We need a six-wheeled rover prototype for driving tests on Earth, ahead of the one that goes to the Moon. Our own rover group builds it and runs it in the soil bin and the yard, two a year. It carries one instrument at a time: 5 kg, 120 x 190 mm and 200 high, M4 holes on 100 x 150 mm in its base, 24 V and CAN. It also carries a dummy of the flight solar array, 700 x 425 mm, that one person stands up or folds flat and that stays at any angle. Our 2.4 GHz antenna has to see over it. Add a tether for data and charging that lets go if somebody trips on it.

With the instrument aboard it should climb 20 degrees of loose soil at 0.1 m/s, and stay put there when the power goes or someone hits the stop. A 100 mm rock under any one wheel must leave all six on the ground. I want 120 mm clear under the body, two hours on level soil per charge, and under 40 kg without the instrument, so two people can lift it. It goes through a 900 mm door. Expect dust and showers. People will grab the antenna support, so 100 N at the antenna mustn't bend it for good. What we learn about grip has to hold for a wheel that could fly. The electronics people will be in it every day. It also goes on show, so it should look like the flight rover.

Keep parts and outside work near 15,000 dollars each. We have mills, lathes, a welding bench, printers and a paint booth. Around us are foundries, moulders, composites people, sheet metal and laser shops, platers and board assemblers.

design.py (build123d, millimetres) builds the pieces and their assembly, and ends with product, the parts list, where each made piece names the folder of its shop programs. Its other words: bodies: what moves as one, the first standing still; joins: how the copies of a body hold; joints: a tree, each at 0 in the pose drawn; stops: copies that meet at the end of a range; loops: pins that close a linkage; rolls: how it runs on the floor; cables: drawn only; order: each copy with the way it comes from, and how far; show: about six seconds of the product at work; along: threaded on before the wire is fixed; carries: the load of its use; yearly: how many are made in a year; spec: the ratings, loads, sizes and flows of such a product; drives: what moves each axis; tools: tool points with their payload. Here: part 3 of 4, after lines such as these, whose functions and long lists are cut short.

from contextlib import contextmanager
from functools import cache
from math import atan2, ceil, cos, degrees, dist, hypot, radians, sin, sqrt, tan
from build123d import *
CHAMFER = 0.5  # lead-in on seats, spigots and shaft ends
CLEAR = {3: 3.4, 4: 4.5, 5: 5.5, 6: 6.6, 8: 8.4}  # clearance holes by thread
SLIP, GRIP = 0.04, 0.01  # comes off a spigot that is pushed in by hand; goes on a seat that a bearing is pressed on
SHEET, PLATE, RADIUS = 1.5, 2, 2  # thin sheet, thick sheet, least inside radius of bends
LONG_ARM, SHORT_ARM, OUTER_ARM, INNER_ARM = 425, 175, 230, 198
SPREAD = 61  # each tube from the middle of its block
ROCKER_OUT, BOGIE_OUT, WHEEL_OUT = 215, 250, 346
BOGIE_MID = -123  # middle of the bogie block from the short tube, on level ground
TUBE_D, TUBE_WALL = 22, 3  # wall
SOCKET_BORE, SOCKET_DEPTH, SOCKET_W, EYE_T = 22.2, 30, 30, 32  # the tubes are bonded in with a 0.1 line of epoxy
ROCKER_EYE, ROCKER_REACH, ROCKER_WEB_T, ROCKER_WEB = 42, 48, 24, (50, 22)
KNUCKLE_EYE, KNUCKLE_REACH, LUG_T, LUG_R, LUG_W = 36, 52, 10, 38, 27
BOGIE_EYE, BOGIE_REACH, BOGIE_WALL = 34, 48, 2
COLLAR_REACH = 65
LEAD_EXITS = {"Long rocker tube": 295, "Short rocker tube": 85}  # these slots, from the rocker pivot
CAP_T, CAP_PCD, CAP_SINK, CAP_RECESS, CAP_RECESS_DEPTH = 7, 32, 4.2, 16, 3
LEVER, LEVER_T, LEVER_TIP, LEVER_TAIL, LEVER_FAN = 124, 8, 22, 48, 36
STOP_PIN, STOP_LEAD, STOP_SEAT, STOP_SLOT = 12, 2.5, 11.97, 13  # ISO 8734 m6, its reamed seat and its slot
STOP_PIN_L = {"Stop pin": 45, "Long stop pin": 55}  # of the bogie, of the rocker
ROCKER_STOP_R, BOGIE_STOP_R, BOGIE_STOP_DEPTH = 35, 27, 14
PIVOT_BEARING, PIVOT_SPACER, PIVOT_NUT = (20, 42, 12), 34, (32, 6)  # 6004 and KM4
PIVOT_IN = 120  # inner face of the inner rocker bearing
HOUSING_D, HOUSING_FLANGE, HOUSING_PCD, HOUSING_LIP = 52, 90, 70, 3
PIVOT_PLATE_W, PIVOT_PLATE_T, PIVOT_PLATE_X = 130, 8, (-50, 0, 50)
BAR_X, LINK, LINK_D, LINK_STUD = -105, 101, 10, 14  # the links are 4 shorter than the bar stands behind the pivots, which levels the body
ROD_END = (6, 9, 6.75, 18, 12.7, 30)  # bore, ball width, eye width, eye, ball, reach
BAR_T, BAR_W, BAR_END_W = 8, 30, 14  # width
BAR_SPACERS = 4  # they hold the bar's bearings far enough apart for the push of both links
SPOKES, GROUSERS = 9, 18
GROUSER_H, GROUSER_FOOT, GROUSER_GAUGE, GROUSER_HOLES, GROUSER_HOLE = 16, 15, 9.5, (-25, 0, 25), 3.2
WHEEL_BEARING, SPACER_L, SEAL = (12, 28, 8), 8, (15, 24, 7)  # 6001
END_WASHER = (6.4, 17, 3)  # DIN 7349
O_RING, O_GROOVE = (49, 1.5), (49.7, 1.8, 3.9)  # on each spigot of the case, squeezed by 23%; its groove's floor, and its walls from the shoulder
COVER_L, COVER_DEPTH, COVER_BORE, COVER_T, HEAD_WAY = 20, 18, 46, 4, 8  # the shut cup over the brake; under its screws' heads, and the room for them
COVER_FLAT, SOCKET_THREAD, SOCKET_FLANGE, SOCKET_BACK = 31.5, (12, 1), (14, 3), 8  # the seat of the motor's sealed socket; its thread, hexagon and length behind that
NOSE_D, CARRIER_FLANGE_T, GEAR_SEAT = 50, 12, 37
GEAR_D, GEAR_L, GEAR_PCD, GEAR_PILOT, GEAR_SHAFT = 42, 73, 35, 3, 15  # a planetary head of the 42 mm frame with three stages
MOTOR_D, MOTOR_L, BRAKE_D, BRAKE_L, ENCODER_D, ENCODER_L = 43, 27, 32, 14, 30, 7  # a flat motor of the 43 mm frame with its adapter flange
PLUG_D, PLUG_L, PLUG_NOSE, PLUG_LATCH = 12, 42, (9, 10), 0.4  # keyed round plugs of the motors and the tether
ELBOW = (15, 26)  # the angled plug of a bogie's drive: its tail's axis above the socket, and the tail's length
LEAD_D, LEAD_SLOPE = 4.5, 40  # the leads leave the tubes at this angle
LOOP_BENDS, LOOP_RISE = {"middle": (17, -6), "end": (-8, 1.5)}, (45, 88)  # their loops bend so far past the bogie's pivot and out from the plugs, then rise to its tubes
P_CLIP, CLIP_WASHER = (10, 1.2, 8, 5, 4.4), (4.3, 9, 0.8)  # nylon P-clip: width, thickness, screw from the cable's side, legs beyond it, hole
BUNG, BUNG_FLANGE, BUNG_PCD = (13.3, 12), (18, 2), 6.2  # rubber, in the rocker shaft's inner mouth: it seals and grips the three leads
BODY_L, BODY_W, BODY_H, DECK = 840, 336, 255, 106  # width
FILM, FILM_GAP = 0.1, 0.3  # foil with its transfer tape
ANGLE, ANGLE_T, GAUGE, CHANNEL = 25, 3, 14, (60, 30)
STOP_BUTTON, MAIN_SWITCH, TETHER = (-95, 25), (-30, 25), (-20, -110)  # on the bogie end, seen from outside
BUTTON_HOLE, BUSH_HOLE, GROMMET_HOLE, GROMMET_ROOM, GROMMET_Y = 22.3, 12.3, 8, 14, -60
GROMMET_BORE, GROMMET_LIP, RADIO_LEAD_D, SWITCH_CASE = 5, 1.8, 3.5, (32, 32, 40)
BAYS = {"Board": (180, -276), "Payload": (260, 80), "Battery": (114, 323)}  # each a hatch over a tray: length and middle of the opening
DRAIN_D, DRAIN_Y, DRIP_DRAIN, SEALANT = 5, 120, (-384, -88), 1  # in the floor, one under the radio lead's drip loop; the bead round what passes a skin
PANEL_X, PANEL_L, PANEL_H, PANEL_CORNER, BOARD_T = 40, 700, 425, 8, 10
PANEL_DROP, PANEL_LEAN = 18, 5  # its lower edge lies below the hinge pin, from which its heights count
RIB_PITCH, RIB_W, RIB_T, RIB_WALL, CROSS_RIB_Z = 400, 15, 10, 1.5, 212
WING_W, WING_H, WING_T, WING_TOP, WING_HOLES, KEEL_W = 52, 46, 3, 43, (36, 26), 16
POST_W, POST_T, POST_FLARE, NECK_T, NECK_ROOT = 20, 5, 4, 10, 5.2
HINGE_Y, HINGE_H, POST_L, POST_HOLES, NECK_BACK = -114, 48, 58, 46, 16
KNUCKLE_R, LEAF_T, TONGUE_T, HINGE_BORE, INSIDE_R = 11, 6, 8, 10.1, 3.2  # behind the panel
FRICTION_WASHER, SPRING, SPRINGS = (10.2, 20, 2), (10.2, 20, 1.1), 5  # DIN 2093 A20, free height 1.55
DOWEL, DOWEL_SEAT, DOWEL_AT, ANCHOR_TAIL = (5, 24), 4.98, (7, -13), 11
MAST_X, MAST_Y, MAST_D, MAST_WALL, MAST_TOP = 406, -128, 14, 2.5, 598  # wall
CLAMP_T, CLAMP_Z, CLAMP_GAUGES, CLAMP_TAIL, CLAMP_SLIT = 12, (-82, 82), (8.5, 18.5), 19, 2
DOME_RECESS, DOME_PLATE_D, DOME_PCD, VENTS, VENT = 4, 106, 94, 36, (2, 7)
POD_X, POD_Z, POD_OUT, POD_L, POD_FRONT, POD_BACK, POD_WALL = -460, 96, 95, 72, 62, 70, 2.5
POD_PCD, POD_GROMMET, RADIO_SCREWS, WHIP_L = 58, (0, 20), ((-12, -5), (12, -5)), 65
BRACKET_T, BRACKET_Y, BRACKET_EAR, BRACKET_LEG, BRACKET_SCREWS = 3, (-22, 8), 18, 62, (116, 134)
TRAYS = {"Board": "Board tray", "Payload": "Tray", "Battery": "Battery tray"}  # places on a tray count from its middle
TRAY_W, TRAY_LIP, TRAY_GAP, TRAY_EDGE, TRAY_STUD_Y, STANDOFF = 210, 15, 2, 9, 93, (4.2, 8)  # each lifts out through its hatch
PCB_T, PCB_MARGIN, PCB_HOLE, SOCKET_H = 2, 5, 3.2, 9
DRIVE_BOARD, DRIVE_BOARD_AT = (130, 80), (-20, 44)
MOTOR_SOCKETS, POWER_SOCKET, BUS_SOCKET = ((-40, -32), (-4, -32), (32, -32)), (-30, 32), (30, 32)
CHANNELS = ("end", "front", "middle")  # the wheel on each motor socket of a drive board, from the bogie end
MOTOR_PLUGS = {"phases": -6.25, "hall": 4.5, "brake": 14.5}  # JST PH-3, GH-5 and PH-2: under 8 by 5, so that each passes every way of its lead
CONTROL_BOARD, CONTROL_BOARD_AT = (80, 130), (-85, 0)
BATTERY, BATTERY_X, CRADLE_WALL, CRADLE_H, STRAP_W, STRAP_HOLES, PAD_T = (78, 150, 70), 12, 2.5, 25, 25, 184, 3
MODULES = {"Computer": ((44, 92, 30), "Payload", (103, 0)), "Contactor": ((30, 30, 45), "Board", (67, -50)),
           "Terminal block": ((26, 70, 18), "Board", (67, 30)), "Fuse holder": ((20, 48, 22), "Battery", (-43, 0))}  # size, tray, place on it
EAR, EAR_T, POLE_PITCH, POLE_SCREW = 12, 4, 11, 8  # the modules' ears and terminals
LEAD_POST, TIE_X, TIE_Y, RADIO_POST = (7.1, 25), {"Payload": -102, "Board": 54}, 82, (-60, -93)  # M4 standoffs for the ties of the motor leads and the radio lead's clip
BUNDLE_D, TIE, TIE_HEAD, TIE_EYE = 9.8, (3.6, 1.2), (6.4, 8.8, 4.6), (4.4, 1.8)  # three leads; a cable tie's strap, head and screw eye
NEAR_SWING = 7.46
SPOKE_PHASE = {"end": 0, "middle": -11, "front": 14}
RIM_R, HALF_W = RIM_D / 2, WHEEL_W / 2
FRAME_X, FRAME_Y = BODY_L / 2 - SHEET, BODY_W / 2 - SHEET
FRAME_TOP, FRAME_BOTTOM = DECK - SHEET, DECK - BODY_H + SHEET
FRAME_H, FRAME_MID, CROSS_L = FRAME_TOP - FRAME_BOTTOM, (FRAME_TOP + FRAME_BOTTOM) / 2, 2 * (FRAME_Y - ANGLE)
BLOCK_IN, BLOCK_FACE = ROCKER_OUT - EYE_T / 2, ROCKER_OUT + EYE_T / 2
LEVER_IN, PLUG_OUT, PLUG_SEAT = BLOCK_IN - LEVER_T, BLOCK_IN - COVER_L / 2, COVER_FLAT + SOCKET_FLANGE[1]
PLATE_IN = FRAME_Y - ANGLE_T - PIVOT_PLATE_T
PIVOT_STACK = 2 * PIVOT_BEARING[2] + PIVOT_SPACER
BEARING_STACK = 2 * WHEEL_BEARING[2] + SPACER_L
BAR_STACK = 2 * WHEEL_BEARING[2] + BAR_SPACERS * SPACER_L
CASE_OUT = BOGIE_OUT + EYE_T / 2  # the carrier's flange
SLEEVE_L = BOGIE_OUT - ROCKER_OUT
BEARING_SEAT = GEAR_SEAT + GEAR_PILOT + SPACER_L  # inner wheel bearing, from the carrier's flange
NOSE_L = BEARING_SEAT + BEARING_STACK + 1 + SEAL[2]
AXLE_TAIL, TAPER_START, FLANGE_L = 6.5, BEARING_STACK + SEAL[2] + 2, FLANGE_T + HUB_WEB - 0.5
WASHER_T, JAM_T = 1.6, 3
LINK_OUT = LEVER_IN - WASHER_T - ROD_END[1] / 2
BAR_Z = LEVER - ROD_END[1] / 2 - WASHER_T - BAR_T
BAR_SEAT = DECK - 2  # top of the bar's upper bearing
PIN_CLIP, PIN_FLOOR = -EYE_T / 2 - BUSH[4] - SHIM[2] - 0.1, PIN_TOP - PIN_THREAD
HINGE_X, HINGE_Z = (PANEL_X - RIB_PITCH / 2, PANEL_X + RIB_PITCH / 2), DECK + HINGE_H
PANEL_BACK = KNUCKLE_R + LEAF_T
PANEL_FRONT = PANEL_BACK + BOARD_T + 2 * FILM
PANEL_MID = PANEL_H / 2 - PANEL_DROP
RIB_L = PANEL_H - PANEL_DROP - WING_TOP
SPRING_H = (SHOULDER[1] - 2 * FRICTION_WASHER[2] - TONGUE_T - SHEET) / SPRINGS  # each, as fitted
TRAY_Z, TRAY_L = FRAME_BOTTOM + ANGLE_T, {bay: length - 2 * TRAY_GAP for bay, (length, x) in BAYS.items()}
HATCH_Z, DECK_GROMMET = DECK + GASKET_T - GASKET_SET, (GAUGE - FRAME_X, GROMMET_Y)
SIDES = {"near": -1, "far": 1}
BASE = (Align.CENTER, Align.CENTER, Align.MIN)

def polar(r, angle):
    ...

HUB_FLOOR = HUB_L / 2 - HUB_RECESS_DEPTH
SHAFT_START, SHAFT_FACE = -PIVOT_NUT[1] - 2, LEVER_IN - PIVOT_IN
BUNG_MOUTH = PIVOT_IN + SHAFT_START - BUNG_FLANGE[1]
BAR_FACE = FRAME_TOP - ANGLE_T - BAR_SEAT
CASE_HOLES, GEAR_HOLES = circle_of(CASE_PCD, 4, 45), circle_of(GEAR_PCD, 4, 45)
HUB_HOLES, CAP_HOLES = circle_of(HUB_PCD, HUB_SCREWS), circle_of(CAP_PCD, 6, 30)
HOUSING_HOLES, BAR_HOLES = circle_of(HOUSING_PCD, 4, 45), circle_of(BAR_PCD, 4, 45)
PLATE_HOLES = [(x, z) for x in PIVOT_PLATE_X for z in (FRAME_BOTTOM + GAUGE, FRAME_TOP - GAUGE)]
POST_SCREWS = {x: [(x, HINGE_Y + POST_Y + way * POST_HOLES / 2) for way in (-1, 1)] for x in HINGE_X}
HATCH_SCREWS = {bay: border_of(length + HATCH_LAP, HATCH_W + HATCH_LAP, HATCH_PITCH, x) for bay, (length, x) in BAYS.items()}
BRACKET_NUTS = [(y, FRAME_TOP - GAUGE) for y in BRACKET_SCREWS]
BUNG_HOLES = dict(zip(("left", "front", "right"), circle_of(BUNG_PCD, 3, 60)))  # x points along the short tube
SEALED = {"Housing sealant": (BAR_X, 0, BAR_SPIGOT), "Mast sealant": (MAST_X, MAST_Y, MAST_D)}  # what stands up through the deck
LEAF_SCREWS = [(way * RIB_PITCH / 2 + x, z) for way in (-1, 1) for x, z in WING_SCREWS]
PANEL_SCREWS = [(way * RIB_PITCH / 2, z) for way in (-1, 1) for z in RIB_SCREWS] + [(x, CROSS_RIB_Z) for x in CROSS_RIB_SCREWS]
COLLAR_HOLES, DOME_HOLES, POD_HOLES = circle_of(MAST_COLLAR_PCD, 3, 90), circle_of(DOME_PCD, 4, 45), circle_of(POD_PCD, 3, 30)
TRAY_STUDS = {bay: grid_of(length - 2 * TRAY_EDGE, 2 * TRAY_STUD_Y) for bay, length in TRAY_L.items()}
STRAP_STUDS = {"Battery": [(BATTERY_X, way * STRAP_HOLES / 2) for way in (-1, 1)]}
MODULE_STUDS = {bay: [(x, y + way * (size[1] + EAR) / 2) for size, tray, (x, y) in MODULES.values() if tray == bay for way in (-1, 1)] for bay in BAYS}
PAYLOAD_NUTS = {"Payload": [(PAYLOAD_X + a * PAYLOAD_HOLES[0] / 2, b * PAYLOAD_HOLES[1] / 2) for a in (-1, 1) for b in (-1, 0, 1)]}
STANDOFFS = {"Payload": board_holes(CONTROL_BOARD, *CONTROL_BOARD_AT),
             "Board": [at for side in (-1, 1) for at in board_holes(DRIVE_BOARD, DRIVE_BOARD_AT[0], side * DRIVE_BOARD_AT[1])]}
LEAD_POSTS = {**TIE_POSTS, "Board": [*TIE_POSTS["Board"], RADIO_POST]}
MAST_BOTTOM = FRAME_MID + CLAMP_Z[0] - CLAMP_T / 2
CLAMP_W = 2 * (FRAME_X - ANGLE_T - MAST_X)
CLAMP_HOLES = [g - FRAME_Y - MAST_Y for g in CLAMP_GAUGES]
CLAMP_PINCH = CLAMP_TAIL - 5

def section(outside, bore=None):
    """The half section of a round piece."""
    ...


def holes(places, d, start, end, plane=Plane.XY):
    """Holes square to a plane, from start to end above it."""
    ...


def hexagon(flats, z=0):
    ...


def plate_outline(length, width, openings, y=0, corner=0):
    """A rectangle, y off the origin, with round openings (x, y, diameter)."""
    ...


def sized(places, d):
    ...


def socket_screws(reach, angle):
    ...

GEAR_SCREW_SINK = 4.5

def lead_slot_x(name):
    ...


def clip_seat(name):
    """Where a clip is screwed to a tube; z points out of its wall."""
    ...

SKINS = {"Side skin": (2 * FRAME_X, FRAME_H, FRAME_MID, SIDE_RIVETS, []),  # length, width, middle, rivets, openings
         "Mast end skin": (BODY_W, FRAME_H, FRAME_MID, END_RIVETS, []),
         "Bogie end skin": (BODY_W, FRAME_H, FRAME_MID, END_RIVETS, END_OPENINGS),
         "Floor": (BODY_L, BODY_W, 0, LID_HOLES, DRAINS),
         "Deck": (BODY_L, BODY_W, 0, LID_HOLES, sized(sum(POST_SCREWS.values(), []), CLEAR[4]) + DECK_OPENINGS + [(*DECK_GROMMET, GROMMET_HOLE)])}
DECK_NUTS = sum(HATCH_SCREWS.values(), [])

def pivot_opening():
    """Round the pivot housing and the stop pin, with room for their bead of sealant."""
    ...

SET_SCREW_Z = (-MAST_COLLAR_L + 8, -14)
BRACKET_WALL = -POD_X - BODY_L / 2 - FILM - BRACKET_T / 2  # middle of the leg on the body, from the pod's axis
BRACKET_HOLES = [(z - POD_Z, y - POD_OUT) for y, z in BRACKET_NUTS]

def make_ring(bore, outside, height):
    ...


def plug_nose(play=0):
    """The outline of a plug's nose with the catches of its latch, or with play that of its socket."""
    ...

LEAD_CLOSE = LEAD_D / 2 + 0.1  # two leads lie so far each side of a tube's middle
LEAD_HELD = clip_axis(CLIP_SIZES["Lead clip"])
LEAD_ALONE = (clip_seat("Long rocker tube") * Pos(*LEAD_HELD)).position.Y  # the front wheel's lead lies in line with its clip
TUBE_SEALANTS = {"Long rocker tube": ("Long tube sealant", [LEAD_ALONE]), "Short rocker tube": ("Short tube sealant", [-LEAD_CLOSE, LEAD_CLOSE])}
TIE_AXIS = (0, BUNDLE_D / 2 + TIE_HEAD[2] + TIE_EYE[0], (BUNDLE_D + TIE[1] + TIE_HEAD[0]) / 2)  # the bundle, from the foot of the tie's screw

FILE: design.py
def make_rod_end():
    bore, width, eye_w, eye, ball, reach = ROD_END
    with BuildPart() as body:
        Cylinder(eye / 2, eye_w, rotation=(90, 0, 0))
        fillet(body.edges().filter_by(GeomType.CIRCLE), 1)
        revolve(section([(5, -reach), (5, -12), (3, -7.5)]), Axis.Z)
        extrude(hexagon(11, -reach), 5)
        holes([(0, 0)], bore, -reach, 12 - reach)
        Sphere(ball / 2 + 0.03, mode=Mode.SUBTRACT)
    return body.part


def make_rod_end_ball():
    with BuildPart() as ball:
        Sphere(ROD_END[4] / 2)
        Box(ROD_END[4], ROD_END[4], ROD_END[1], mode=Mode.INTERSECT)
        holes([(0, 0)], ROD_END[0], -ROD_END[1], ROD_END[1])
    return ball.part


def make_block(length, width, height, corner=2):
    with BuildPart() as block:
        extrude(plate_outline(length, width, [], corner=corner), height)
    return block.part


def make_module(name):
    x, y, height = MODULES[name][0]
    with BuildPart() as module:
        add(make_block(x, y, height))
        extrude(plate_outline(EAR + 2, y + 2 * EAR, sized([(0, way * (y + EAR) / 2) for way in (-1, 1)], CLEAR[4]), corner=3), EAR_T)
        with Locations((0, 0, height)):  # cooling fins, or barriers between the terminals
            with GridLocations(0, POLE_PITCH, 1, int(y / POLE_PITCH)):
                Box(x, 7, 6, mode=Mode.SUBTRACT)
    return module.part


def make_stop_button():
    with BuildPart() as body:
        revolve(section([(11, -13), (11, 0), (14.75, 0), (14.75, 10), (13.75, 11)]), Axis.Z)
        holes([(0, 0)], 18.3, 5, 11)
    return body.part


def make_stop_button_head():
    with BuildPart() as head:
        revolve(section([(9, 10), (9, 20), (20, 20), (20, 39)]), Axis.Z)
        fillet(head.edges().group_by(Axis.Z)[-1], 9.5)
    return head.part


def make_stop_button_contacts():
    with BuildPart() as contacts:
        extrude(plate_outline(29.5, 29.5, [], corner=2), 6)
        Box(20, 38, 34, align=BASE)
    return contacts.part


def make_main_switch():
    with BuildPart() as switch:
        revolve(section([(6, 0), (6, 11), (2, 11), (3, 27), (1.5, 29)]), Axis.Z)
        extrude(plate_outline(*SWITCH_CASE[:2], [], corner=2), -SWITCH_CASE[2])
    return switch.part


TETHER_FLANGE, TETHER_BACK = (16, 3), 16


def make_tether_socket():
    with BuildPart() as socket:
        revolve(section([(6, -TETHER_BACK), (6, 0), (TETHER_FLANGE[0] / 2, 0), (TETHER_FLANGE[0] / 2, TETHER_FLANGE[1])]), Axis.Z)
        revolve(Pos(Z=TETHER_FLANGE[1]) * section(plug_nose(0.05)), Axis.Z, mode=Mode.SUBTRACT)
    return socket.part


def make_grommet():
    low, high = -SHEET - GROMMET_LIP, GROMMET_LIP
    with BuildPart() as grommet:
        revolve(section([(6, low), (6, -SHEET), (GROMMET_HOLE / 2, -SHEET), (GROMMET_HOLE / 2, 0), (6, 0), (6, high)], [(GROMMET_BORE / 2, low), (GROMMET_BORE / 2, high)]), Axis.Z)
    return grommet.part


def make_sealant(name):
    d = SEALED[name][2]
    return make_ring(d, d + 2 * SEALANT, SHEET + FILM)


def make_pivot_sealant():  # from the pivot plate out to the film
    with BuildPart() as sealant:
        extrude(pivot_opening(), ANGLE_T + SHEET + FILM)
        holes([(0, 0)], HOUSING_D - SLIP, 0, 2 * ANGLE_T)
        holes([(0, -ROCKER_STOP_R)], STOP_PIN, 0, 2 * ANGLE_T)
    return sealant.part


def make_dome_antenna():
    with BuildPart() as antenna:
        revolve(section([(35, 0), (35, 12), (14, 22), (12, 70)]), Axis.Z)
        holes(COLLAR_HOLES, 4, 0, 8)
    return antenna.part


RADIO_L, RADIO_SOCKET = 52, 14


def make_radio():
    with BuildPart() as radio:
        extrude(plate_outline(36, 22, [], -5, 2), RADIO_L)
        with Locations((0, 0, RADIO_SOCKET)):
            Box(14, POD_GROMMET[1] + 4, 16, align=(Align.CENTER, Align.MIN, Align.MIN))
        Cylinder(3, RADIO_L + 8, align=BASE)  # antenna jack
        holes(RADIO_SCREWS, 4, 0, 8)
    return radio.part


def make_whip():
    with BuildPart() as whip:
        revolve(section([(4.5, 0), (4.5, 27), (2, 31), (2, WHIP_L + 12), (3.5, WHIP_L + 14), (3.5, WHIP_L + 19), (2, WHIP_L + 20)]), Axis.Z)
        holes([(0, 0)], 6, 0, 8)
    return whip.part


# ---------------------------------------------------------------- pose
def solve(error, low, high):
    below = error(low) > 0
    for _ in range(36):
        middle = (low + high) / 2
        low, high = (middle, high) if (error(middle) > 0) == below else (low, middle)
    return middle


def lever_tip(side, swing):
    return -LEVER * sin(radians(swing)), side * LINK_OUT, LEVER * cos(radians(swing))


def bar_end(side, turn):
    return BAR_X - side * LINK_OUT * sin(radians(turn)), side * LINK_OUT * cos(radians(turn)), LEVER


def bar_turn(swing):
    """How far the near rocker turns the bar."""
    return solve(lambda turn: dist(lever_tip(-1, swing), bar_end(-1, turn)) - LINK, -25, 25)


def far_swing(swing):
    end = bar_end(1, bar_turn(swing))
    return solve(lambda far: dist(lever_tip(1, far), end) - LINK, -30, 30)


def axle_drop(arm, angle):
    return arm * cos(radians(angle))


BOGIE_LEVEL = solve(lambda a: axle_drop(INNER_ARM, SPREAD + a) - axle_drop(OUTER_ARM, SPREAD - a), -20, 20)
BOGIE_DROP = axle_drop(INNER_ARM, SPREAD + BOGIE_LEVEL)
ROCKER_LEVEL = solve(lambda a: axle_drop(LONG_ARM, SPREAD + a) - axle_drop(SHORT_ARM, SPREAD - a) - BOGIE_DROP, -20, 20)
SWING = {-1: NEAR_SWING, 1: far_swing(NEAR_SWING)}
BAR_TURN = bar_turn(NEAR_SWING)
BODY_PITCH = ROCKER_LEVEL - SWING[1]
DROP = {side: axle_drop(SHORT_ARM, SPREAD - BODY_PITCH - SWING[side]) + BOGIE_DROP for side in SWING}
BODY_ROLL = degrees(atan2(DROP[-1] - DROP[1], 2 * WHEEL_OUT))
BOGIE_TILT = {side: BOGIE_LEVEL - (BODY_PITCH + SWING[side] - SPREAD + 180 + BOGIE_MID) for side in SWING}
ROLLED = Pos(Z=(DROP[-1] + RIM_R + GROUSER_H) * cos(radians(BODY_ROLL)) - (WHEEL_OUT - HALF_W) * sin(radians(BODY_ROLL))) * Rot(X=-BODY_ROLL)
BODY = ROLLED * Rot(Y=-BODY_PITCH)
FLIP = Rot(X=180)


def facing(side):
    """x to the right and y up as one looks at that side, z outward."""
    return Location(Plane((0, 0, 0), x_dir=(-side, 0, 0), z_dir=(0, side, 0)))


def end_wall(way):
    return BODY * Location(Plane((way * FRAME_X, 0, 0), x_dir=(0, way, 0), z_dir=(way, 0, 0)))

def along(arm):
    """At the end of a tube, looking back along it."""
    return Pos(X=arm) * Rot(Z=180)


# each block's x runs down its middle; each tube's x runs along it
ROCKER = {side: BODY * facing(side) * Rot(Z=-90 - side * SWING[side]) for side in SWING}
SHORT_TUBE = {side: ROCKER[side] * Rot(Z=side * SPREAD) for side in SWING}
KNUCKLE = {side: SHORT_TUBE[side] * along(SHORT_ARM) for side in SWING}
BOGIE = {side: KNUCKLE[side] * Rot(Z=-side * (BOGIE_MID + BOGIE_TILT[side])) for side in SWING}
ARMS = {(side, wheel): arm for side in SWING for wheel, arm in (  # tube's name and place, its length between axes, its plane
    ("front", ("Long rocker tube", ROCKER[side] * Rot(Z=-side * SPREAD), LONG_ARM, ROCKER_OUT)),
    ("middle", ("Inner bogie tube", BOGIE[side] * Rot(Z=-side * SPREAD), INNER_ARM, BOGIE_OUT)),
    ("end", ("Outer bogie tube", BOGIE[side] * Rot(Z=side * SPREAD), OUTER_ARM, BOGIE_OUT)))}
AXLES = {key: tube * along(arm) for key, (name, tube, arm, out) in ARMS.items()}
WHEELS = {(side, wheel): Location(axle.position) * Rot(X=-BODY_ROLL) * facing(side) * Rot(Z=SPOKE_PHASE[wheel] - 90) for (side, wheel), axle in AXLES.items()}
BAR = BODY * Pos(BAR_X, 0, 0) * Rot(Z=BAR_TURN)
HINGE = BODY * Pos(0, HINGE_Y, HINGE_Z)
PANEL = HINGE * Pos(X=PANEL_X) * Rot(X=-PANEL_LEAN)
TRAY = {bay: BODY * Pos(x, 0, TRAY_Z) for bay, (length, x) in BAYS.items()}
POD = BODY * facing(-1) * Pos(POD_X, POD_Z, POD_OUT)
DOME = BODY * Pos(MAST_X, MAST_Y, MAST_TOP + 3)


def point(place, *at):
    return tuple((place * Pos(*at)).position) if at else tuple(place.position)


def heading(place, *way):
    return tuple((place * Pos(*way)).position - place.position)


# ---------------------------------------------------------------- copies, in the order of assembly
# Every screw or nut that has no nylon insert is set with medium thread locker.
GROUNDED = "far rocker"  # the rover stands free; this rocker is taken as still, so that the body pitches between the two
PLACES, BODIES, JOINS, ORDER = {}, {GROUNDED: []}, [], [[]]


def place(piece, body, where):
    PLACES.setdefault(piece, []).append(where)
    name = f"{piece}-{len(PLACES[piece])}"
    BODIES.setdefault(body, []).append(name)
    return name


def put(names, way, travel):
    ORDER[-1].append({"put": list(names), "from": way, "travel": travel})
    return names


def fit(piece, body, where, way=(0, 0, 1), travel=50):
    """Puts one copy in, from a way in its own axes."""
    return put([place(piece, body, where)], heading(where, *way), travel)[0]


def fit_all(piece, body, where, spots, z=0, travel=30, turn=Location()):
    """Puts copies in side by side, each along its own axis."""
    return put([place(piece, body, where * Pos(x, y, z) * turn) for x, y in spots], heading(where * turn, 0, 0, 1), travel)


def join(how, name, *others):
    JOINS.extend([name, other, how] for other in others)


def pour(piece, body, where, *wetted):
    """Polyurethane sealant from the cartridge."""
    bead = place(piece, body, where)
    ORDER[-1].append({"put": [bead], "in_place": "poured"})
    join("glue", bead, *wetted)


def fit_clip(piece, body, seat, screw="Button screw M4x8"):
    """A P-clip, under its washer and screw."""
    fit(piece, body, seat, travel=15)
    fit("Plain washer M4", body, seat * Pos(Z=2 * P_CLIP[1]), travel=15)
    fit(screw, body, seat * Pos(Z=2 * P_CLIP[1] + CLIP_WASHER[2]), travel=15)


def fit_grommet(sheet, where):
    """Round the radio's lead, and then filled."""
    grommet = fit("Grommet", "body", where * Pos(Z=SHEET))
    join("snap", grommet, sheet)
    pour("Grommet sealant", "body", where * Pos(Z=-GROMMET_LIP), grommet)


@contextmanager
def aside(name, way, travel, path=None):
    """What is fitted within is built as a group, which then goes in as one."""
    ORDER.append([])
    yield
    built = ORDER.pop()
    ORDER[-1] += [{"group": name, "steps": built}, {"put": ["@" + name], **({"path": path} if path else {"from": way, "travel": travel})}]


def fit_clinch_nuts(sheet, where, spots, z=0):
    """Pressed into a sheet from below."""
    join("press", sheet, *fit_all("Clinch nut", "body", where, spots, z, 12, FLIP))


def fit_studs(sheet, where, spots, z=0):
    """Pressed through a sheet from below, their heads flush."""
    join("press", sheet, *put([place("Clinch stud", "body", where * Pos(x, y, z)) for x, y in spots], heading(where, 0, 0, -1), 15))


def fit_bearing(kind, where, inner_body, outer_body, way):
    """Its outer ring is pushed into an H7 bore and shut in."""
    inner, outer = place(f"{kind} inner ring", inner_body, where), place(f"{kind} outer ring", outer_body, where)
    put([inner, outer], heading(where, 0, 0, way), 80)
    return inner


def angle_at(origin, flat, upright):
    return BODY * Location(Plane(origin, x_dir=Vector(flat).cross(Vector(upright)), z_dir=upright))


def build_frame():
    """Angles, TIG welded at their butts, dressed flush under the skins, and then drilled. Gives the four round each face of the body."""
    rails = {(up, side): angle_at((0, side * FRAME_Y, z), (0, -side, 0), (0, 0, up)) for up, z in ((1, FRAME_BOTTOM), (-1, FRAME_TOP)) for side in SWING}
    members = {1: [("Bottom cross member", way * FRAME_X, -way) for way in (-1, 1)] + [
                  ("Tray bearer", x + way * (TRAY_L[bay] / 2 - TRAY_EDGE + GAUGE), -way) for bay, (length, x) in BAYS.items() for way in (-1, 1)],
               -1: [("Pod cross member", -FRAME_X, 1), ("Mast cross member", FRAME_X, -1)] + [("Hinge bearer", x - GAUGE, 1) for x in HINGE_X]}
    posts, borders = {}, {}
    for up, z in ((1, FRAME_BOTTOM), (-1, FRAME_TOP)):
        near = fit("Frame rail", "body", rails[up, -1], (0, 0, -1))
        cross = [fit(name, "body", angle_at((x, 0, z), (leg, 0, 0), (0, 0, up)), (0, 0, -1)) for name, x, leg in members[up]]
        if up > 0:
            bearers = list(zip(cross, members[up]))[2:]
        else:
            cross.append(fit("Bar channel", "body", angle_at((BAR_X, 0, z), (1, 0, 0), (0, 0, up)), (0, 0, -1)))
        far = fit("Frame rail", "body", rails[up, 1], (0, 0, -1))
        for side, rail in ((-1, near), (1, far)):
            if up > 0:
                posts[side] = [fit("Mast post" if (way, side) == (1, -1) else "Corner post", "body",
                                   angle_at((way * FRAME_X, side * FRAME_Y, FRAME_MID), (-way, 0, 0), (0, -side, 0)), (0, 0, -1)) for way in (-1, 1)]
            join("weld", rail, *cross, *posts[side])
            borders.setdefault(("side", side), list(posts[side])).append(rail)
        for k, way in enumerate((-1, 1)):
            borders.setdefault(("end", way), [posts[side][k] for side in SWING]).append(cross[k])
        borders["lid", -up] = [near, far, *cross[:2]]
    fit_clinch_nuts(cross[0], end_wall(-1), BRACKET_NUTS, -ANGLE_T)
    for bearer, spots in zip(cross[2:], POST_SCREWS.values()):
        fit_clinch_nuts(bearer, BODY, spots, FRAME_TOP - ANGLE_T)
    for bearer, (name, x, leg) in bearers:
        fit_studs(bearer, BODY, [(x + leg * GAUGE, way * TRAY_STUD_Y) for way in (-1, 1)], FRAME_BOTTOM)
    return borders


def build_rocker_pivot(name, side):
    wall, rocker = BODY * facing(side), f"{name} rocker"
    seat, shaft = wall * Pos(Z=PIVOT_IN), ROCKER[side] * Pos(Z=PIVOT_IN)
    with aside(f"{name} pivot plate", None, 0, [heading(BODY, 100, 0, 0), heading(wall, 0, 0, -80)]):
        plate = fit("Pivot plate", "body", wall * Pos(Z=PLATE_IN))
        with aside(f"{name} pivot housing", heading(wall, 0, 0, -1), 40):
            housing = fit("Pivot housing", "body", seat)
            fit_bearing("Rocker bearing", seat, rocker, "body", 1)
            fit("Outer pivot spacer", "body", seat * Pos(Z=PIVOT_BEARING[2]))
            fit("Inner pivot spacer", rocker, seat * Pos(Z=PIVOT_BEARING[2]))
            fit_bearing("Rocker bearing", seat * Pos(Z=PIVOT_STACK - PIVOT_BEARING[2]), rocker, "body", 1)
            join("snap", fit("Bore circlip 42", "body", seat * Pos(Z=PIVOT_STACK)), housing)
        fit_all("Cap screw M5x16", "body", wall, HOUSING_HOLES, PLATE_IN - PIVOT_PLATE_T, turn=FLIP)
        pin = fit("Long stop pin", "body", wall * Pos(0, -ROCKER_STOP_R, BLOCK_IN - CHAMFER - STOP_PIN_L["Long stop pin"]))
        join("press", pin, plate)
    fit_all("Sunk screw M4x10", "body", wall, PLATE_HOLES, FRAME_Y)
    return housing, pin


def close_skin(sheet, skin, film, where, face, travel=50):
    """Riveted wet, on a film of polyurethane sealant, so that its laps keep rain and dust out."""
    join("glue", sheet, *BORDERS[face])
    fit_all("Blind rivet", "body", where, SKINS[skin][3], SHEET)
    join("glue", fit(film, "body", where * Pos(Z=SHEET), travel=travel), sheet)  # stuck on by hand with transfer tape


def build_skin(skin, film, where, face):
    sheet = fit(skin, "body", where)
    close_skin(sheet, skin, film, where, face)
    return sheet


def build_rocker_shaft(name, side):
    """The nut clamps both inner rings and their spacer against the shaft's shoulder."""
    shaft = ROCKER[side] * Pos(Z=PIVOT_IN)
    copy = fit("Rocker shaft", f"{name} rocker", shaft, travel=90)
    fit("Shaft nut", f"{name} rocker", shaft * FLIP, travel=20)
    return copy


def build_bar_bearing():
    seat, turning = BODY * Pos(BAR_X, 0, BAR_SEAT), BAR * Pos(Z=BAR_SEAT)
    with aside("bar bearing", heading(BODY, 0, 0, -1), 60):
        housing = fit("Bar housing", "body", seat)
        rings = [fit_bearing("Small bearing", seat * Pos(Z=-WHEEL_BEARING[2]), "bar", "body", -1)]
        for k in range(1, BAR_SPACERS + 1):
            fit("Bearing spacer", "body", seat * Pos(Z=-WHEEL_BEARING[2] - k * SPACER_L), (0, 0, -1))
            fit("Inner bearing spacer", "bar", seat * Pos(Z=-WHEEL_BEARING[2] - k * SPACER_L), (0, 0, -1))
        rings.append(fit_bearing("Small bearing", seat * Pos(Z=-BAR_STACK), "bar", "body", -1))
        join("snap", fit("Bore circlip 28", "body", seat * Pos(Z=-BAR_STACK) * FLIP), housing)
        pin = fit("Bar pin", "bar", turning, travel=80)
        join("press", pin, *rings)
        join("snap", fit("Shaft circlip 12", "bar", turning * Pos(Z=-BAR_STACK) * Rot(Y=180)), pin)
    fit_all("Sunk screw M4x10", "body", seat, BAR_HOLES, BAR_FACE + ANGLE_T)


DRIVE_BOARDS = {side: TRAY["Board"] * Pos(DRIVE_BOARD_AT[0], side * DRIVE_BOARD_AT[1], STANDOFF[1]) * Rot(Z=90 + 90 * side) for side in SWING}
CONTROL = TRAY["Payload"] * Pos(*CONTROL_BOARD_AT, STANDOFF[1]) * Rot(Z=180)
BOARDS = {"Board": [("Drive board", where) for where in DRIVE_BOARDS.values()], "Payload": [("Control board", CONTROL)]}
BATTERY_BED = TRAY["Battery"] * Pos(BATTERY_X, 0, PLATE + CRADLE_WALL)
TIES = {(bay, side): TRAY[bay] * Pos(x, side * TIE_Y, LEAD_POST[1]) * Rot(Z=90 - 90 * side) for bay, x in TIE_X.items() for side in SWING}
RADIO_CLIP = TRAY["Board"] * Pos(*RADIO_POST, LEAD_POST[1])


def build_battery():
    fit("Battery cradle", "body", BATTERY_BED * Pos(Z=-CRADLE_WALL))
    battery = fit("Battery", "body", BATTERY_BED)
    join("glue", fit("Battery pad", "body", BATTERY_BED * Pos(Z=BATTERY[2])), battery)
    fit("Battery strap", "body", BATTERY_BED, travel=90)
    fit_all("Lock nut M4", "body", TRAY["Battery"], STRAP_STUDS["Battery"], PLATE + CRADLE_WALL + SHEET)


def build_tray(bay):
    """Fitted out on the bench, and let down through its hatch onto four studs."""
    where = TRAY[bay]
    with aside(f"{bay.lower()} tray", heading(BODY, 0, 0, 1), BODY_H + 10):
        tray = fit(TRAYS[bay], "body", where)
        fit_studs(tray, where, MODULE_STUDS[bay] + STRAP_STUDS.get(bay, []))
        if bay in PAYLOAD_NUTS:
            fit_clinch_nuts(tray, where, PAYLOAD_NUTS[bay])
        if bay in BOARDS:
            join("press", tray, *fit_all("Standoff", "body", where, STANDOFFS[bay]), *fit_all("Lead post", "body", where, LEAD_POSTS[bay]))
            for side in SWING:  # drawn tight once the leads lie in them
                fit("Cable tie", "body", TIES[bay, side], travel=15)
                fit("Button screw M4x8", "body", TIES[bay, side] * Pos(Z=TIE_EYE[1]), travel=15)
            if RADIO_POST in LEAD_POSTS[bay]:
                fit_clip("Radio lead clip", "body", RADIO_CLIP)
            for name, board in BOARDS[bay]:
                fit(name, "body", board)
            fit_all("Button screw M3x8", "body", where, STANDOFFS[bay], STANDOFF[1] + PCB_T)
        for name, (size, on_tray, at) in MODULES.items():
            if on_tray == bay:
                fit(name, "body", where * Pos(*at, PLATE))
        fit_all("Lock nut M4", "body", where, MODULE_STUDS[bay], PLATE + EAR_T)
        if bay in STRAP_STUDS:
            build_battery()
    fit_all("Lock nut M4", "body", where, TRAY_STUDS[bay], PLATE)


TETHER_PLUG = end_wall(-1) * Pos(*TETHER, SHEET + FILM + TETHER_FLANGE[1])


def build_end_fittings():
    """Stop button, main switch and tether socket on the bogie end."""
    wall = end_wall(-1)
    button, face = wall * Pos(*STOP_BUTTON), SHEET + FILM
    body = place("Stop button", "body", button * Pos(Z=face))
    put([body, place("Stop button head", "button", button * Pos(Z=face))], heading(wall, 0, 0, 1), 30)
    fit("Stop button nut", "body", button * FLIP, travel=20)
    fit("Stop button contacts", "body", button * Pos(Z=face - 13) * FLIP, travel=20)
    fit("Main switch", "body", wall * Pos(*MAIN_SWITCH), (0, 0, -1), 40)
    fit("Switch nut", "body", wall * Pos(*MAIN_SWITCH, face), travel=40)
    socket = fit("Tether socket", "body", wall * Pos(*TETHER, face))
    fit("Tether socket nut", "body", wall * Pos(*TETHER) * FLIP, travel=20)
    join("snap", fit("Tether plug", "body", TETHER_PLUG, travel=20), socket)


def build_mast():
    foot, clamps = BODY * Pos(MAST_X, MAST_Y), []
    for z in CLAMP_Z:
        clamp = foot * Pos(Z=FRAME_MID + z)
        clamps.append(fit("Mast clamp", "body", clamp, (-1, 0, 0)))
        fit_all("Sunk screw M4x12", "body", clamp * Rot(Y=90), [(0, y) for y in CLAMP_HOLES], CLAMP_W / 2 + ANGLE_T)
    mast = fit("Mast", "body", foot * Pos(Z=MAST_BOTTOM), travel=260)
    join("clamp", mast, *clamps)
    for z in CLAMP_Z:
        fit("Cap screw M4x20", "body", foot * Pos(-CLAMP_W / 2, CLAMP_PINCH, FRAME_MID + z) * Rot(Y=-90))


def build_deck():
    """Every board, plug, fuse and tray nut lies straight under one of its three hatches, and the rocker shafts' nuts at the rim of one."""
    deck = BODY * Pos(Z=FRAME_TOP)
    with aside("deck", heading(deck, 0, 0, 1), MAST_TOP):
        lid = fit("Deck", "body", deck)
        fit_clinch_nuts(lid, deck, DECK_NUTS)
    close_skin(lid, "Deck", "Deck film", deck, ("lid", 1), MAST_TOP)
    fit_grommet(lid, deck * Pos(*DECK_GROMMET))
    for (name, (x, y, d)), through in zip(SEALED.items(), ("Bar housing-1", "Mast-1")):
        pour(name, "body", deck * Pos(x, y), lid, through)
    return lid


def build_hatches(lid):
    for bay, screws in HATCH_SCREWS.items():
        join("glue", fit(f"{bay} gasket", "body", BODY * Pos(Z=DECK)), lid)
        fit(f"{bay} hatch", "body", BODY * Pos(Z=HATCH_Z))
        fit_all("Button screw M4x8", "body", BODY, screws, HATCH_Z + SHEET)


def build_dome():
    with aside("dome", heading(BODY, 0, 0, 1), 70):
        fit("Dome antenna", "body", DOME * Pos(Z=SHEET))
        fit("Dome plate", "body", DOME, (0, 0, -1))
        fit("Mast collar", "body", DOME, (0, 0, -1))
        fit_all("Button screw M4x12", "body", DOME, COLLAR_HOLES, -3, turn=FLIP)
        fit("Dome", "body", DOME * Pos(Z=-DOME_RECESS), travel=100)
        fit_all("Tapping screw", "body", DOME, DOME_HOLES, turn=FLIP)
    fit_all("Set screw", "body", DOME * Rot(X=-90), [(0, -z) for z in SET_SCREW_Z], MAST_D / 2 + 3)


def build_pod():
    fit("Pod bracket", "body", POD, (-1, 0, 0))
    fit_all("Button screw M4x10", "body", POD * Rot(Y=-90), [(z, y) for y, z in BRACKET_HOLES], BRACKET_T / 2 - BRACKET_WALL)
    with aside("pod", heading(POD, -1, 0, 0), 100):
        plate = fit("Pod plate", "body", POD)
        fit_grommet(plate, POD * Pos(*POD_GROMMET))
        fit("Radio", "body", POD * Pos(Z=SHEET))
        fit("Pod shell", "body", POD * Pos(Z=SHEET), travel=90)
        fit_all("Tapping screw", "body", POD, POD_HOLES, turn=FLIP)
        fit("Whip antenna", "body", POD * Pos(Z=SHEET + RADIO_L))
    fit_all("Button screw M4x10", "body", POD, RADIO_SCREWS, -BRACKET_T, turn=FLIP)


def build_panel():
    posts = []
    for x in HINGE_X:
        with aside(f"hinge post {len(posts) + 1}", heading(BODY, 0, 0, 1), 50):
            posts.append(fit("Hinge post", "body", HINGE * Pos(X=x)))
            join("press", fit("Dowel pin", "body", HINGE * Pos(x + NECK_T / 2, *DOWEL_AT) * Rot(Y=-90), travel=20), posts[-1])
    fit_all("Button screw M4x12", "body", BODY, sum(POST_SCREWS.values(), []), DECK + POST_T)
    washers = [fit("Friction washer", "body", HINGE * Pos(X=x - NECK_T / 2) * Rot(Y=-90), travel=20) for x in HINGE_X]
    face = PANEL * Rot(X=90)  # x along the panel, y up it, z out of its ribbed side
    with aside("panel", heading(PANEL, 0, 0, 1), 70):
        board = fit("Panel board", "panel", face * Pos(0, PANEL_MID, PANEL_BACK + FILM))
        join("glue", board, fit("Panel film", "panel", face * Pos(0, PANEL_MID, PANEL_FRONT - FILM)),
             fit("Panel film", "panel", face * Pos(0, PANEL_MID, PANEL_BACK + FILM) * Rot(Y=180)))
        leaves = [fit("Hinge leaf", "panel", PANEL * Pos(X=x - PANEL_X), (0, 1, 0)) for x in HINGE_X]
        for x in HINGE_X:
            fit("Hinge plate", "panel", face * Pos(x - PANEL_X, 0, PANEL_FRONT))
            fit("Upright rib", "panel", face * Pos(x - PANEL_X, WING_TOP + RIB_L / 2, PANEL_FRONT + RIB_T / 2) * Rot(Z=90))
        fit_all("Button screw M4x20", "panel", face, LEAF_SCREWS, PANEL_FRONT + WING_T)
        fit("Cross rib", "panel", face * Pos(0, CROSS_RIB_Z, PANEL_FRONT + RIB_T / 2))
        fit_all("Rib screw", "panel", face, PANEL_SCREWS, PANEL_BACK, turn=FLIP)
    for x in HINGE_X:
        pin, z = HINGE * Pos(X=x - NECK_T / 2) * Rot(Y=-90), 2 * FRICTION_WASHER[2] + TONGUE_T
        fit("Friction washer", "body", pin * Pos(Z=z - FRICTION_WASHER[2]), travel=20)
        fit("Anchor plate", "body", pin * Pos(Z=z) * Rot(Z=degrees(atan2(*DOWEL_AT))), travel=20)
        for k in range(SPRINGS):  # every second one is turned over
            turned = k % 2
            fit("Disc spring", "body", pin * Pos(Z=z + SHEET + (k + turned) * SPRING_H) * Rot(X=180 * turned), (0, 0, 1 - 2 * turned), 10)
        fit("Shoulder screw", "body", pin, travel=40)
    return posts, leaves, washers


def socket_screws_in(body, socket, reach):
    fit_all("Button screw M4x6", body, socket, socket_screws(reach, 0), SOCKET_W / 2, 15)


def lead_hand(side, wheel):
    """The side of its rocker tube on which a lead lies; the middle wheel's lies away from the inner bogie tube, so that its loop passes over the pivot."""
    return side if wheel == "middle" else -side


LEAD_CLIP_SEATS = {(side, wheel): tube * Pos((ROCKER_REACH if out == ROCKER_OUT else BOGIE_REACH) - SOCKET_DEPTH, 0, out) * clip_seat(name)
                   for (side, wheel), (name, tube, arm, out) in ARMS.items()}
KNUCKLE_CLIP_SEATS = {(side, wheel): KNUCKLE[side] * Pos(x, y, ROCKER_OUT - SOCKET_W / 2) * FLIP * Rot(Z=90 + 90 * lead_hand(side, wheel))
                      for side in SWING for wheel, (x, y) in zip(("end", "middle"), socket_screws(KNUCKLE_REACH, 0))}


def fit_tube(name, body, tube, reach, block):
    """Bonded into a block; a rocker's tube has the grommet of its leads, which is filled once they lie in it."""
    where = tube * Pos(X=reach - SOCKET_DEPTH)
    copy = fit(name, body, where, (1, 0, 0), 40)
    join("glue", copy, block)
    socket_screws_in(body, tube, reach)
    if name in LEAD_EXITS:
        slot = where * Pos(X=lead_slot_x(name))
        grommet = fit("Tube grommet", body, slot, (0, 0, -1), 15)
        join("snap", grommet, copy)
        pour(TUBE_SEALANTS[name][0], body, slot, grommet)
    return copy


def fit_o_ring(body, shoulder):
    """Stretched into its groove, on a spigot that points along z."""
    fit("O-ring", body, shoulder * Pos(Z=sum(O_GROOVE[1:]) / 2), travel=10)


def build_drive(name, side, wheel, body, block):
    """Tube, collar and gearmotor of one wheel, in a case that three O-rings, the shaft seal and the socket shut. The motor goes in, and comes out, on the inner side."""
    tube_name, tube, arm, out = ARMS[side, wheel]
    spinning, axle = f"{name} {wheel} wheel", AXLES[side, wheel]
    carrier_at, axle_at = axle * Pos(Z=CASE_OUT), WHEELS[side, wheel] * Pos(Z=CASE_OUT + BEARING_SEAT)
    leg = fit_tube(tube_name, body, tube * Pos(Z=out), ROCKER_REACH if out == ROCKER_OUT else BOGIE_REACH, block)
    fit_clip("Lead clip", body, LEAD_CLIP_SEATS[side, wheel])

    def fit_sleeve(where):
        with aside(f"{name} {wheel} sleeve", heading(axle, 0, 0, -1), 50):
            fit("Motor sleeve", body, where)
            fit_o_ring(body, where * FLIP)

    with aside(f"{name} {wheel} drive", heading(tube, 1, 0, 0), 40):
        carrier = fit("Bearing carrier", body, carrier_at)
        rings = [fit_bearing("Small bearing", carrier_at * Pos(Z=BEARING_SEAT + BEARING_STACK - WHEEL_BEARING[2]), spinning, body, -1)]
        fit("Bearing spacer", body, carrier_at * Pos(Z=BEARING_SEAT + WHEEL_BEARING[2]), (0, 0, -1))
        fit("Inner bearing spacer", spinning, carrier_at * Pos(Z=BEARING_SEAT + WHEEL_BEARING[2]), (0, 0, -1))
        rings.append(fit_bearing("Small bearing", carrier_at * Pos(Z=BEARING_SEAT), spinning, body, -1))
        join("press", fit("Shaft seal", body, carrier_at * Pos(Z=NOSE_L - SEAL[2])), carrier)
        shaft = fit("Axle", spinning, axle_at)  # pressed in against a sleeve under the last inner ring
        join("press", shaft, *rings)
        join("snap", fit("Shaft circlip 12", spinning, axle_at * FLIP), shaft)
        fit("Bearing spacer", body, carrier_at * Pos(Z=BEARING_SEAT - SPACER_L), (0, 0, -1))
        fit_o_ring(body, carrier_at * FLIP)
        if out == ROCKER_OUT:  # the sleeve lies outside the collar on a rocker, inside it on a bogie
            fit_sleeve(axle * Pos(Z=BLOCK_FACE))
        collar = fit("Motor collar", body, axle * Pos(Z=out), (0, 0, -1))
        if out == BOGIE_OUT:
            fit_sleeve(axle * Pos(Z=BOGIE_OUT - EYE_T / 2) * FLIP)
        motor = put([place("Gear motor", body, carrier_at * Pos(Z=GEAR_SEAT)), place("Gear motor shaft", spinning, WHEELS[side, wheel] * Pos(Z=CASE_OUT + GEAR_SEAT))],
                    heading(axle, 0, 0, -1), 130)
        fit_all("Cap screw M4x45", body, carrier_at, GEAR_HOLES, NOSE_L - GEAR_SCREW_SINK, 55)  # with sealant under their heads
        with aside(f"{name} {wheel} cover", heading(axle, 0, 0, -1), 50):  # the socket's tail is plugged onto the motor as the cover goes on
            fit("Motor cover", body, axle * Pos(Z=BLOCK_IN))
            fit_o_ring(body, axle * Pos(Z=BLOCK_IN))
            socket = fit("Motor socket", body, axle * Pos(COVER_FLAT, 0, PLUG_OUT) * Rot(Y=90), travel=12)
        fit_all("Cap screw M4x80", body, axle, CASE_HOLES, BLOCK_IN - COVER_T, 90, FLIP)
        flange = axle_at * Pos(Z=TAPER_START)
        join("press", fit("Hub flange", spinning, flange), shaft)  # drawn onto the taper by its screw
        fit("Thick washer M6", spinning, flange * Pos(Z=FLANGE_L))
        fit("Cap screw M6x12", spinning, flange * Pos(Z=FLANGE_L + END_WASHER[2]))
    join("glue", leg, collar)
    socket_screws_in(body, axle * Pos(Z=out), COLLAR_REACH)
    join("snap", fit("Motor plug" if out == ROCKER_OUT else "Elbow plug", body, axle * Pos(PLUG_SEAT, 0, PLUG_OUT) * Rot(Y=90), travel=12), socket)
    return motor


def build_side(name, side):
    """Rocker and bogie with their three drives and leads, built on the bench and bolted to the lever and the rocker shaft."""
    rocker, bogie = f"{name} rocker", f"{name} bogie"
    block, knuckle, pin = ROCKER[side], KNUCKLE[side] * Pos(Z=ROCKER_OUT), BOGIE[side] * Pos(Z=ROCKER_OUT)
    parts = {"lever": fit("Lever", rocker, block * Pos(Z=LEVER_IN))}
    with aside(f"{name} side", heading(block, 0, 0, 1), 200):
        hub = fit("Rocker block", rocker, block * Pos(Z=ROCKER_OUT))
        parts["front"] = build_drive(name, side, "front", rocker, hub)
        leg = fit_tube("Short rocker tube", rocker, SHORT_TUBE[side] * Pos(Z=ROCKER_OUT), ROCKER_REACH, hub)
        parts["knuckle"] = fit("Knuckle", rocker, knuckle * Rot(X=90 + 90 * side), (-1, 0, 0), 40)
        join("glue", leg, parts["knuckle"])
        socket_screws_in(rocker, knuckle, KNUCKLE_REACH)
        for wheel in ("middle", "end"):  # the two screws in its back also hold the clips of the bogie's leads
            fit_clip("Lead clip", rocker, KNUCKLE_CLIP_SEATS[side, wheel], "Button screw M4x10")
        for turn in (Location(), FLIP):
            join("press", fit("Bogie bush", rocker, knuckle * turn * Pos(Z=EYE_T / 2)), parts["knuckle"])
        with aside(f"{name} bogie", heading(block, 0, 0, 1), 120):
            hub = fit("Bogie block", bogie, pin * Pos(Z=SLEEVE_L))
            parts["stop"] = fit("Stop pin", bogie, pin * Pos(BOGIE_STOP_R, 0, SLEEVE_L - SOCKET_W / 2 + BOGIE_STOP_DEPTH) * FLIP)
            join("press", parts["stop"], hub)
            shaft = fit("Bogie pin", bogie, pin, (0, 0, -1))
            fit("Plain washer M8", bogie, pin * Pos(Z=SLEEVE_L + EYE_T / 2))
            fit("Button screw M8x12", bogie, pin * Pos(Z=SLEEVE_L + EYE_T / 2 + WASHER_T))
            for wheel in ("middle", "end"):
                parts[wheel] = build_drive(name, side, wheel, bogie, hub)
        fit("Shim", bogie, pin * Pos(Z=PIN_CLIP), (0, 0, -1), 20)
        join("snap", fit("Shaft circlip 20", bogie, pin * Pos(Z=PIN_CLIP) * FLIP, travel=20), shaft)
    fit("Rocker cap", rocker, block * Pos(Z=BLOCK_FACE))
    fit_all("Cap screw M4x50", rocker, block, CAP_HOLES, BLOCK_FACE + CAP_T - CAP_SINK, 60)
    fit("Black screw M8x10", rocker, block * Pos(Z=BLOCK_FACE + CAP_T - CAP_RECESS_DEPTH))
    join("press", fit("Shaft bung", rocker, SHORT_TUBE[side] * Pos(Z=PIVOT_IN + SHAFT_START), (0, 0, -1), 15), SHAFTS[side])
    return parts


def build_link(name, side):
    rocker, link = f"{name} rocker", f"{name} link"
    tip, end = Vector(point(BODY, *lever_tip(side, SWING[side]))), Vector(point(BODY, *bar_end(side, BAR_TURN)))
    eye, stud = ROCKER[side] * Pos(-LEVER, 0, LINK_OUT), BAR * Pos(0, side * LINK_OUT, LEVER)
    way = (tip - end).normalized()
    rod = Location(Plane((tip + end) / 2, x_dir=way.cross(Vector(heading(BODY, 0, 0, 1))), z_dir=way))
    fit("Plain washer M6", "bar", stud * Pos(Z=-ROD_END[1] / 2 - WASHER_T))
    with aside(link, heading(BODY, 0, 0, 1), 25):
        fit("Link rod", link, rod)
        for turn, ball, body in ((Rot(Z=90), eye, rocker), (FLIP, stud, "bar")):
            fit("Jam nut", link, rod * turn * Pos(Z=LINK / 2 - ROD_END[5] - JAM_T), travel=25)
            put([place("Rod end", link, rod * turn * Pos(Z=LINK / 2)), place("Rod end ball", body, ball)], heading(rod * turn, 0, 0, 1), 25)
    fit("Cap screw M6x20", "bar", stud * Pos(Z=ROD_END[1] / 2), travel=25)
    fit("Plain washer M6", rocker, eye * Pos(Z=ROD_END[1] / 2), (-1, 0, 0), 25)
    fit("Black screw M6x30", rocker, ROCKER[side] * Pos(-LEVER, 0, BLOCK_IN))
    fit("Lock nut M6", rocker, eye * Pos(Z=-ROD_END[1] / 2) * FLIP, travel=20)
    return tuple(tip), tuple(end)


def build_wheel(name, side, wheel):
    body, hub_at = f"{name} {wheel} wheel", WHEELS[side, wheel] * Pos(Z=WHEEL_OUT)
    grousers = []
    with aside(body, heading(hub_at, 0, 0, 1), 120):
        hub = fit("Hub", body, hub_at)
        join("weld", hub, *[fit("Spoke", body, hub_at * Rot(Z=360 * k / SPOKES) * Rot(X=90), (1, 0, 0), 30) for k in range(SPOKES)])  # TIG; then the feet are faced and tapped
        fit("Rim", body, hub_at, travel=110)
        for k in range(GROUSERS):  # screwed through to a spoke, or riveted between two
            seat = hub_at * Rot(Z=360 * k / GROUSERS) * Location(Plane((RIM_R, 0, 0), x_dir=(0, 1, 0), z_dir=(1, 0, 0)))
            grousers.append(fit("Grouser", body, seat, travel=20))
            fit_all("Grouser rivet" if k % 2 else "Button screw M3x8", body, seat, [(0, y) for y in GROUSER_HOLES], SHEET, 25)
    fit_all("Cap screw M4x12", body, hub_at, HUB_HOLES, HUB_FLOOR)
    return grousers


BORDERS = build_frame()
build_bar_bearing()
PIVOTS = {side: build_rocker_pivot(name, side) for name, side in SIDES.items()}  # housing, stop pin
build_mast()
build_skin("Bogie end skin", "Bogie end film", end_wall(-1), ("end", -1))
build_end_fittings()
build_skin("Floor", "Floor film", BODY * Pos(Z=FRAME_BOTTOM) * FLIP, ("lid", -1))
for side in SWING:
    wall = BODY * facing(side) * Pos(Z=FRAME_Y)
    pour("Pivot sealant", "body", wall * Pos(Z=-ANGLE_T), build_skin("Side skin", "Side film", wall, ("side", side)), *PIVOTS[side])
build_skin("Mast end skin", "Mast end film", end_wall(1), ("end", 1))
SHAFTS = {side: build_rocker_shaft(name, side) for name, side in SIDES.items()}
LID = build_deck()
for bay in BAYS:
    build_tray(bay)
build_pod()
fit("Differential bar", "bar", BAR * Pos(Z=BAR_Z))
fit("Large washer M6", "bar", BAR * Pos(Z=BAR_Z + BAR_T))
fit("Cap screw M6x12", "bar", BAR * Pos(Z=BAR_Z + BAR_T + WASHER_T))
PARTS = {side: build_side(name, side) for name, side in SIDES.items()}
LINK_ENDS = {side: build_link(name, side) for name, side in SIDES.items()}
TREADS = {f"{name} {wheel} wheel": build_wheel(name, side, wheel) for name, side in SIDES.items() for wheel in SPOKE_PHASE}
build_hatches(LID)
POSTS, LEAVES, FRICTION = build_panel()
build_dome()

# ---------------------------------------------------------------- cables
def cable(d, finish, *corners):
    """A cable along corners (body, point), bent round each at three diameters or as far as the run allows. A bend between two bodies has None."""
    points = [Vector(at) for body, at in corners]
    runs = [b - a for a, b in zip(points, points[1:])]
    cuts = [0, *[3.2 * d * tan(radians(a.get_angle(b)) / 2) for a, b in zip(runs, runs[1:])], 0]
    through = []
    for k, run in enumerate(runs):
        share, way = min(1, run.length / (cuts[k] + cuts[k + 1] + 1e-6)), run.normalized()
        start, end = points[k] + way * cuts[k] * share, points[k + 1] - way * cuts[k + 1] * share
        behind, ahead = corners[k][0], corners[k + 1][0]
        through += [[behind or ahead, tuple(start), tuple(way)], [ahead or behind, tuple(end), tuple(way)]][:2 if (end - start).length > 1 else 1]
    return {"d": d, "finish": finish, "through": through}


def on(body, where, *points):
    return [(body, point(where, *at)) for at in points]


def inside(*points):
    return on("body", BODY, *points)


def socket(board, at, rise=0):
    return on("body", board, (*at, PCB_T + SOCKET_H + rise))


def terminal(name, slot, screw=0, rise=0):
    """Above a terminal of a module on its tray; a pole has a screw at either end."""
    size, bay, at = MODULES[name]
    return on("body", TRAY[bay], (at[0] + screw * POLE_SCREW, at[1] + POLE_PITCH * slot, PLATE + size[2] - 6 + rise))


def over(corner, rise):
    """So far above the trays, over a terminal."""
    x, y, z = (BODY.inverse() * Pos(corner[0][1])).position
    return inside((x, y, TRAY_Z + rise))


def lane(y, rise, *xs):
    """Along a side wall, clear of the trays."""
    return inside(*[(x, y, TRAY_Z + rise) for x in xs])


def jumper(d, finish, start, end, rise, by=()):
    """A lead that stands up from one terminal and comes down on another."""
    return cable(d, finish, *start, *over(start, rise), *by, *over(end, rise), *end)


def gripped(body, seat, axis, heading_to):
    """The straight through a clip, with a little more at each end, in the order that leads toward a point."""
    ends = on(body, seat * Pos(*axis), *[(way * (P_CLIP[0] / 2 + 4), 0, 0) for way in (-1, 1)])
    return sorted(ends, key=lambda end: -dist(end[1], heading_to))


def strand(middle, offset):
    """One lead of a bundle: the corners of the bundle's middle after the first, moved aside by an offset that turns with each bend."""
    points = [Vector(at) for body, at in middle]
    ways, corners = [(b - a).normalized() for a, b in zip(points, points[1:])], []
    for corner, a, b in zip(points[1:], ways, [*ways[1:], ways[-1]]):
        offset -= a * (offset.dot(a + b) / a.dot(a + b))
        corners.append(("body", tuple(corner + offset)))
        offset -= b * offset.dot(b)
    return corners


def inner_run(side, hole, at):
    """From a socket of a drive board through both ties, in the bundle of one side, to the bend before a hole of the shaft's bung."""
    board, y, z = DRIVE_BOARDS[side], side * (TIE_Y + TIE_AXIS[1]), TRAY_Z + LEAD_POST[1] + TIE_AXIS[2]
    leaves = (BODY.inverse() * board * Pos(*at)).position.X + 5 * LEAD_D
    middle = inside((0, side * BUNG_MOUTH, 0), (0, side * (BUNG_MOUTH - 4 * LEAD_D), 0), (0, y, z), (leaves, y, z))
    bundle = strand(middle, Vector(heading(SHORT_TUBE[side], *hole, 0)) * ((BUNDLE_D - LEAD_D) / BUNG_PCD))
    return socket(board, at, -1) + socket(board, at, 24) + bundle[::-1]


def outer_run(name, side, wheel, hole):
    """From the bung through the shaft, the rocker block and a tube, out of its slot, and behind the tubes to the plug."""
    (tube_name, tube, arm, out), axle, front = ARMS[side, wheel], AXLES[side, wheel], wheel == "front"
    rocker, bogie, hand, slope = f"{name} rocker", f"{name} bogie", lead_hand(side, wheel), tan(radians(LEAD_SLOPE))
    first, first_name, y = (tube, tube_name, LEAD_ALONE) if front else (SHORT_TUBE[side], "Short rocker tube", hand * LEAD_CLOSE)
    clip = gripped(rocker if front else bogie, LEAD_CLIP_SEATS[side, wheel], LEAD_HELD, point(axle))
    first_clip = clip if front else gripped(rocker, KNUCKLE_CLIP_SEATS[side, wheel], LEAD_HELD, point(KNUCKLE[side]))
    bend, behind = LEAD_EXITS[first_name] - (TUBE_D - TUBE_WALL) / 2 / slope, (first.inverse() * Pos(first_clip[0][1])).position.Z
    corners = on(rocker, SHORT_TUBE[side], (*hole, BUNG_MOUTH), (*hole, BUNG_MOUTH + 2 * BUNG[1]))
    corners += on(rocker, first, (LEAD_CLOSE, hand * LEAD_CLOSE, ROCKER_OUT), (bend, y, ROCKER_OUT), (bend + (ROCKER_OUT - behind) / slope, y, behind))
    if front:
        return corners + clip[1:] + on(rocker, axle, *[(PLUG_SEAT + PLUG_L + more, 0, PLUG_OUT) for more in (LEAD_D, 0)])
    (past, low), rise, y = LOOP_BENDS[wheel], (tube.inverse() * Pos(clip[0][1])).position, -hand * LEAD_HELD[1]
    corners += first_clip + on(None if wheel == "middle" else rocker, first, (SHORT_ARM + past, y, PLUG_OUT + low))
    corners += on(bogie, tube, (LOOP_RISE[0], y if wheel == "middle" else 0, PLUG_OUT + max(low, 0)), (LOOP_RISE[1], rise.Y, rise.Z)) + clip[1:]
    return corners + on(bogie, axle, *[(PLUG_SEAT + ELBOW[0], 0, PLUG_OUT + ELBOW[1] + more) for more in (3 * LEAD_D, 0)])


def motor_lead(name, side, wheel):
    """Made up with all its plugs, and drawn board end first through the tube's slot, the rocker block and the shaft. Outside, clips hold it close behind
    the tubes, and only a loop at the bogie's pivot is free to bend; inside, the bung and two ties hold it, and the 130 mm after the bung take the rocker's twist."""
    x, y = MOTOR_SOCKETS[CHANNELS[::-side].index(wheel)]
    board, (phases, *others) = DRIVE_BOARDS[side], [(x + offset, y) for offset in MOTOR_PLUGS.values()]
    hole = BUNG_HOLES["front" if wheel == "front" else "left" if lead_hand(side, wheel) > 0 else "right"]
    tails = [cable(2, "black rubber", *socket(board, phases, 5 + 3 * k), *socket(board, at, 5 + 3 * k), *socket(board, at, -1)) for k, at in enumerate(others)]
    r, z = (COVER_BORE + BRAKE_D) / 4, CASE_OUT + GEAR_SEAT - GEAR_L - MOTOR_L - BRAKE_L - ENCODER_L / 2  # the socket's flat tail lies half round the motor
    flat = on(f"{name} {'rocker' if wheel == 'front' else 'bogie'}", AXLES[side, wheel], (COVER_FLAT - SOCKET_BACK, 0, PLUG_OUT), (r - 1, 0, PLUG_OUT),
              *[(*polar(r + 1, angle), z) for angle in range(45, 181, 45)], (*polar(ENCODER_D / 2, 210), z))
    return [cable(LEAD_D, "black rubber", *inner_run(side, hole, phases), *outer_run(name, side, wheel, hole)), *tails, cable(1.2, "grey plastic", *flat)]
